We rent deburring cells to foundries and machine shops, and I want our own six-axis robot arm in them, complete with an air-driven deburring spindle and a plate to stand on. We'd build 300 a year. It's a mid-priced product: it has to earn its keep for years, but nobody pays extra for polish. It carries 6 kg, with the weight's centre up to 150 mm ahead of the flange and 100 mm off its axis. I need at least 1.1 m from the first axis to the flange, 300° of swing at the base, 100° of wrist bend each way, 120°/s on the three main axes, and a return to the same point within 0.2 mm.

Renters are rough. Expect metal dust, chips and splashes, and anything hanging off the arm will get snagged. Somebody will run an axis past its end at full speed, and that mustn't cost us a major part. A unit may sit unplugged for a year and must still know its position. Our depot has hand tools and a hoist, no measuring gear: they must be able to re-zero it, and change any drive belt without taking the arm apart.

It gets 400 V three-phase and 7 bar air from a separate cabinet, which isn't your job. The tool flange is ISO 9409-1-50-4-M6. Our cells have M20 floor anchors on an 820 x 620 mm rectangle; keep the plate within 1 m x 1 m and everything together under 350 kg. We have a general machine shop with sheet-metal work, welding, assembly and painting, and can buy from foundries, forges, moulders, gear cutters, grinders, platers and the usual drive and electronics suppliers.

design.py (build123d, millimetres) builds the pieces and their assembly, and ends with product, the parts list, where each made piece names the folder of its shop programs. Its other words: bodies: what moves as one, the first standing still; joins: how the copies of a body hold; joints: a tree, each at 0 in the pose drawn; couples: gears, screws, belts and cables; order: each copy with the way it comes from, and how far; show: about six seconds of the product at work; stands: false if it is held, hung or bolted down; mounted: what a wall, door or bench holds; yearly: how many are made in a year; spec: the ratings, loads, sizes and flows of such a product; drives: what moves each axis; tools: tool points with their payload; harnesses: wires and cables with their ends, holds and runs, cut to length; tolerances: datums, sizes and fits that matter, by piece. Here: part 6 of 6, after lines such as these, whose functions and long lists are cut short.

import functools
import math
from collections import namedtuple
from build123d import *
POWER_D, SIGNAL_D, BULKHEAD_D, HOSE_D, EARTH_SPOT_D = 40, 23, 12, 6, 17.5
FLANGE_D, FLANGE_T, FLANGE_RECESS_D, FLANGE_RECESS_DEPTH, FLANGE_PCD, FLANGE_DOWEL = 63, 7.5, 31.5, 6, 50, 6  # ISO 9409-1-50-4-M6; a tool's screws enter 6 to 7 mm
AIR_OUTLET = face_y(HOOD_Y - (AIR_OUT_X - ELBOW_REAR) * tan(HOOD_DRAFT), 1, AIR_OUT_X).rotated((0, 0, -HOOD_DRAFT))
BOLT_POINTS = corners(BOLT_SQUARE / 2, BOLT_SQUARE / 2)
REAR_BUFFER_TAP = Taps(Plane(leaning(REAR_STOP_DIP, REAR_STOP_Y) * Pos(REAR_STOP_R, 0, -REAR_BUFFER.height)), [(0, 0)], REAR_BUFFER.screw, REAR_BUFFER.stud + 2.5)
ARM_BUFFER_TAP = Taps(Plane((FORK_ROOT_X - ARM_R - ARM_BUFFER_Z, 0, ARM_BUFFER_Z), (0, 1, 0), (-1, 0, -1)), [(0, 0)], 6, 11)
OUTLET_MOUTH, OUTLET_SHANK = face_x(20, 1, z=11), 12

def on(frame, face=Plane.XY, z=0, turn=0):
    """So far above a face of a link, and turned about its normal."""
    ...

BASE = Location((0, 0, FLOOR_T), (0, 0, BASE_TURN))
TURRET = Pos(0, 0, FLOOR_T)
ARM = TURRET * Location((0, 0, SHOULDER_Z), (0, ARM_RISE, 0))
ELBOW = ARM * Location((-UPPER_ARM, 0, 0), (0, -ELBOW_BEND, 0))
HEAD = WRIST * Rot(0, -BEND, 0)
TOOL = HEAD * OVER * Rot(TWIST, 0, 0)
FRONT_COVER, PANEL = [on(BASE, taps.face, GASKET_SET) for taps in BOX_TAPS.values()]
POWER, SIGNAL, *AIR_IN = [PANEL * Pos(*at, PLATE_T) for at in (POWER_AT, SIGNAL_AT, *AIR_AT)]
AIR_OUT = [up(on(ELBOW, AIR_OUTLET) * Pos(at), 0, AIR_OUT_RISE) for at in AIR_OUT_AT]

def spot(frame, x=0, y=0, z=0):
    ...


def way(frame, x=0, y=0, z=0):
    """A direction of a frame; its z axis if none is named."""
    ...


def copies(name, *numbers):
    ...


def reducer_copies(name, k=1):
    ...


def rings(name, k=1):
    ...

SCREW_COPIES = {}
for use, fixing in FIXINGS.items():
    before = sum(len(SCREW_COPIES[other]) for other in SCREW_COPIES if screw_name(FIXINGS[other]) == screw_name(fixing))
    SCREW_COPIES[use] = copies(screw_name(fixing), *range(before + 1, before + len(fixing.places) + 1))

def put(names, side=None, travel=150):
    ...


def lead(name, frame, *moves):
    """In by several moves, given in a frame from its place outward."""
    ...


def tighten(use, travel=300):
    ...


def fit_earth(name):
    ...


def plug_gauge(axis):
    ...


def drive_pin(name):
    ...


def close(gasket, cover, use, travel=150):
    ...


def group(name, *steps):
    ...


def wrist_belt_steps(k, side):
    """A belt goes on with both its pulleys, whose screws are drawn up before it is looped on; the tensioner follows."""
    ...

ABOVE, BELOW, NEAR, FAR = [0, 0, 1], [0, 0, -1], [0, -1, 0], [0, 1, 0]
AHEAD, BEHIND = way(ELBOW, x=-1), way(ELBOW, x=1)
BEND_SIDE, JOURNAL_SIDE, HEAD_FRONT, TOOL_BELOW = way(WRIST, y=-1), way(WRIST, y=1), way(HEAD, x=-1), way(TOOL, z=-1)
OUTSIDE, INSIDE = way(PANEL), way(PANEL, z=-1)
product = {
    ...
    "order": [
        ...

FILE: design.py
        put(reducer_copies("Flange")[:2], HEAD_FRONT), tighten("gear 6"),
        put("Tool flange-1", HEAD_FRONT), tighten("output 6"),

        group("head journal", put("Head journal-1"), put(rings("Head"), BEND_SIDE), put(rings("Pinion", 3), BEND_SIDE), put("Circlip-2", BEND_SIDE),
              group("centre shaft", put("Cross shaft-2"), put("Small mitre gear-3", BEND_SIDE), drive_pin("Small gear pin-3")),
              put("@centre shaft", BEND_SIDE)),
        put("@head journal", JOURNAL_SIDE), tighten("head journal"),
        group("bend cartridge", put("Bend cartridge-1"), put(rings("Pinion", 1), JOURNAL_SIDE), put("Bend shaft-1", JOURNAL_SIDE), put("Bend shim-1", JOURNAL_SIDE),
              put("Bend mitre gear-1", JOURNAL_SIDE), drive_pin("Large gear pin-1"), put(rings("Pulley", 2), BEND_SIDE)),
        put("@bend cartridge", BEND_SIDE), tighten("cartridge 1"),
        group("cross cartridge", put("Bearing cartridge-1"), put(rings("Pinion", 2), BEND_SIDE), put("Circlip-1", BEND_SIDE), put("Cross shaft-1", BEND_SIDE),
              put("Small mitre gear-2", BEND_SIDE), drive_pin("Small gear pin-2")),
        put("@cross cartridge", JOURNAL_SIDE), tighten("cartridge 2"),
        *wrist_belt_steps(1, BEND_SIDE), *wrist_belt_steps(2, JOURNAL_SIDE),
        put("Bend cover-1", BEND_SIDE), tighten("wrist cover 1"), put("Wrist cover-1", JOURNAL_SIDE), tighten("wrist cover 2"),
        group("connector plate", put("Connector plate-1"), put(["Power socket-1", "Signal socket-1", *copies("Air bulkhead", 1, 2)], OUTSIDE), tighten("sockets"), put(copies("Bulkhead nut", 1, 2), INSIDE),
              *fit_earth("plate"), put(copies("Standoff", 1, 2, 3, 4), INSIDE), put("Encoder board-1", INSIDE), tighten("board")),
        put("Box gasket-2", OUTSIDE), put("@connector plate", OUTSIDE), tighten("connector plate"),
        *close("Box gasket-1", "Box cover-1", "box cover"), put("Breather-1", way(FRONT_COVER)), *close("Bottom gasket-1", "Bottom cover-1", "bottom cover"),
        group("hood", put("Elbow hood-1"), put(copies("Air outlet", 1, 2), way(AIR_OUT[0])),
              *[lead(nut, on(ELBOW, AIR_OUTLET), (0, 0, -20), (200, 0, 0)) for nut in copies("Bulkhead nut", 3, 4)]),
        put("@hood", BEHIND), tighten("hood"), *map(plug_gauge, (1, 2, 3, 4)),
        *[lead(name, TURRET, (0, 0, 1), (250, 0, 0)) for name in ("Lid gasket-1", "Turret lid-1")], *[lead(name, TURRET, (0, 0, 13), (250, 0, 0)) for name in SCREW_COPIES["lid"][4:]],
        put(SCREW_COPIES["lid"][:4], ABOVE),
        *[step for k in (1, 2) for step in close(f"Shoulder gasket-{k}", f"Shoulder cover-{k}", f"shoulder cover {k}")],
        *[step for k in (1, 2, 3, 4) for step in close(f"Round gasket-{k}", f"Round cover-{k}", f"round cover {k}")],
        *close("Hatch gasket-2", "Hatch plate-2", "upper arm hatch"), *close("Hatch gasket-3", "Hatch plate-3", "elbow hatch"),
        put("Buffer-3", way(on(ARM, ARM_BUFFER_TAP.face))), tighten("fork buffer", 150), put("Rear buffer-1", way(REAR_BUFFER_TAP.face.location)),
        group("adapter", put("Tool adapter-1"), put("Dowel-1", way(HEAD, x=1)), put(copies("Dowel", 2, 3), HEAD_FRONT)), put("@adapter", HEAD_FRONT), tighten("adapter"),
        put("Tool arm-1", HEAD_FRONT), tighten("tool arm"), put("Hose nipple-1", way(TOOL)), put("Hose nipple-3", TOOL_BELOW), tighten("spare hole"),
        group("spindle", put(["Spindle-1", "Spindle shaft-1"]), put("Hose nipple-2", way(TOOL, x=1)), put("Air valve-1", way(TOOL, x=1)),
              put("Collet-1", TOOL_BELOW), put("Collet nut-1", TOOL_BELOW), put("Burr-1", TOOL_BELOW)),
        put("Spindle clamp-2", way(TOOL, y=1)), tighten("clamp 2"), put("@spindle", way(TOOL, y=-1)), put("Spindle clamp-1", way(TOOL, y=-1)), tighten("clamp 1"), tighten("spindle 1"), tighten("spindle 2"),
        group("floor plate", put("Floor plate-1"), put(copies("Base dowel", 1, 2), ABOVE)),
        put(copies("Base pad", 1, 2, 3, 4), BELOW), put("@floor plate", BELOW),
        *[lead(name, BASE, (0, 0, 80), (x, y, 0)) for name, (x, y) in zip(SCREW_COPIES["base"], BOLT_POINTS)], put(["Power plug-1", "Signal plug-1"], OUTSIDE),
    ],
    "show": [
        {"move": {"axis 1": 50, "axis 2": 20, "axis 3": -10, "axis 4": 70, "axis 5": 50, "axis 6": -70}, "seconds": 1.2},
        {"move": {"axis 1": 35, "axis 2": -12, "axis 3": -45, "axis 4": -12, "axis 5": 50, "axis 6": 12, "spindle": 1080}, "seconds": 1.3},
        {"move": {"axis 1": -35, "spindle": 4320}, "seconds": 2, "steady": True},
        {"move": {"axis 1": -45, "axis 2": 10, "axis 3": -5, "axis 4": -90, "axis 5": -75, "axis 6": 90}, "seconds": 1.2},
        {"move": {f"axis {k}": 0 for k in range(1, 7)}, "seconds": 1},
    ],
    "stands": False, "mounted": ["Floor plate-1"],
    "spec": {"grams": 302000,
             "volts": 400, "mates": [["Tool flange-1", f"PCD {FLANGE_PCD}"]],
             "flows": [{"of": "air", "bar": 7, "in": spot(inlet, z=8), "out": spot(on(outlet, OUTLET_MOUTH, -2)), "bore": HOSE_D - 2} for inlet, outlet in zip(AIR_IN, AIR_OUT)]},
}
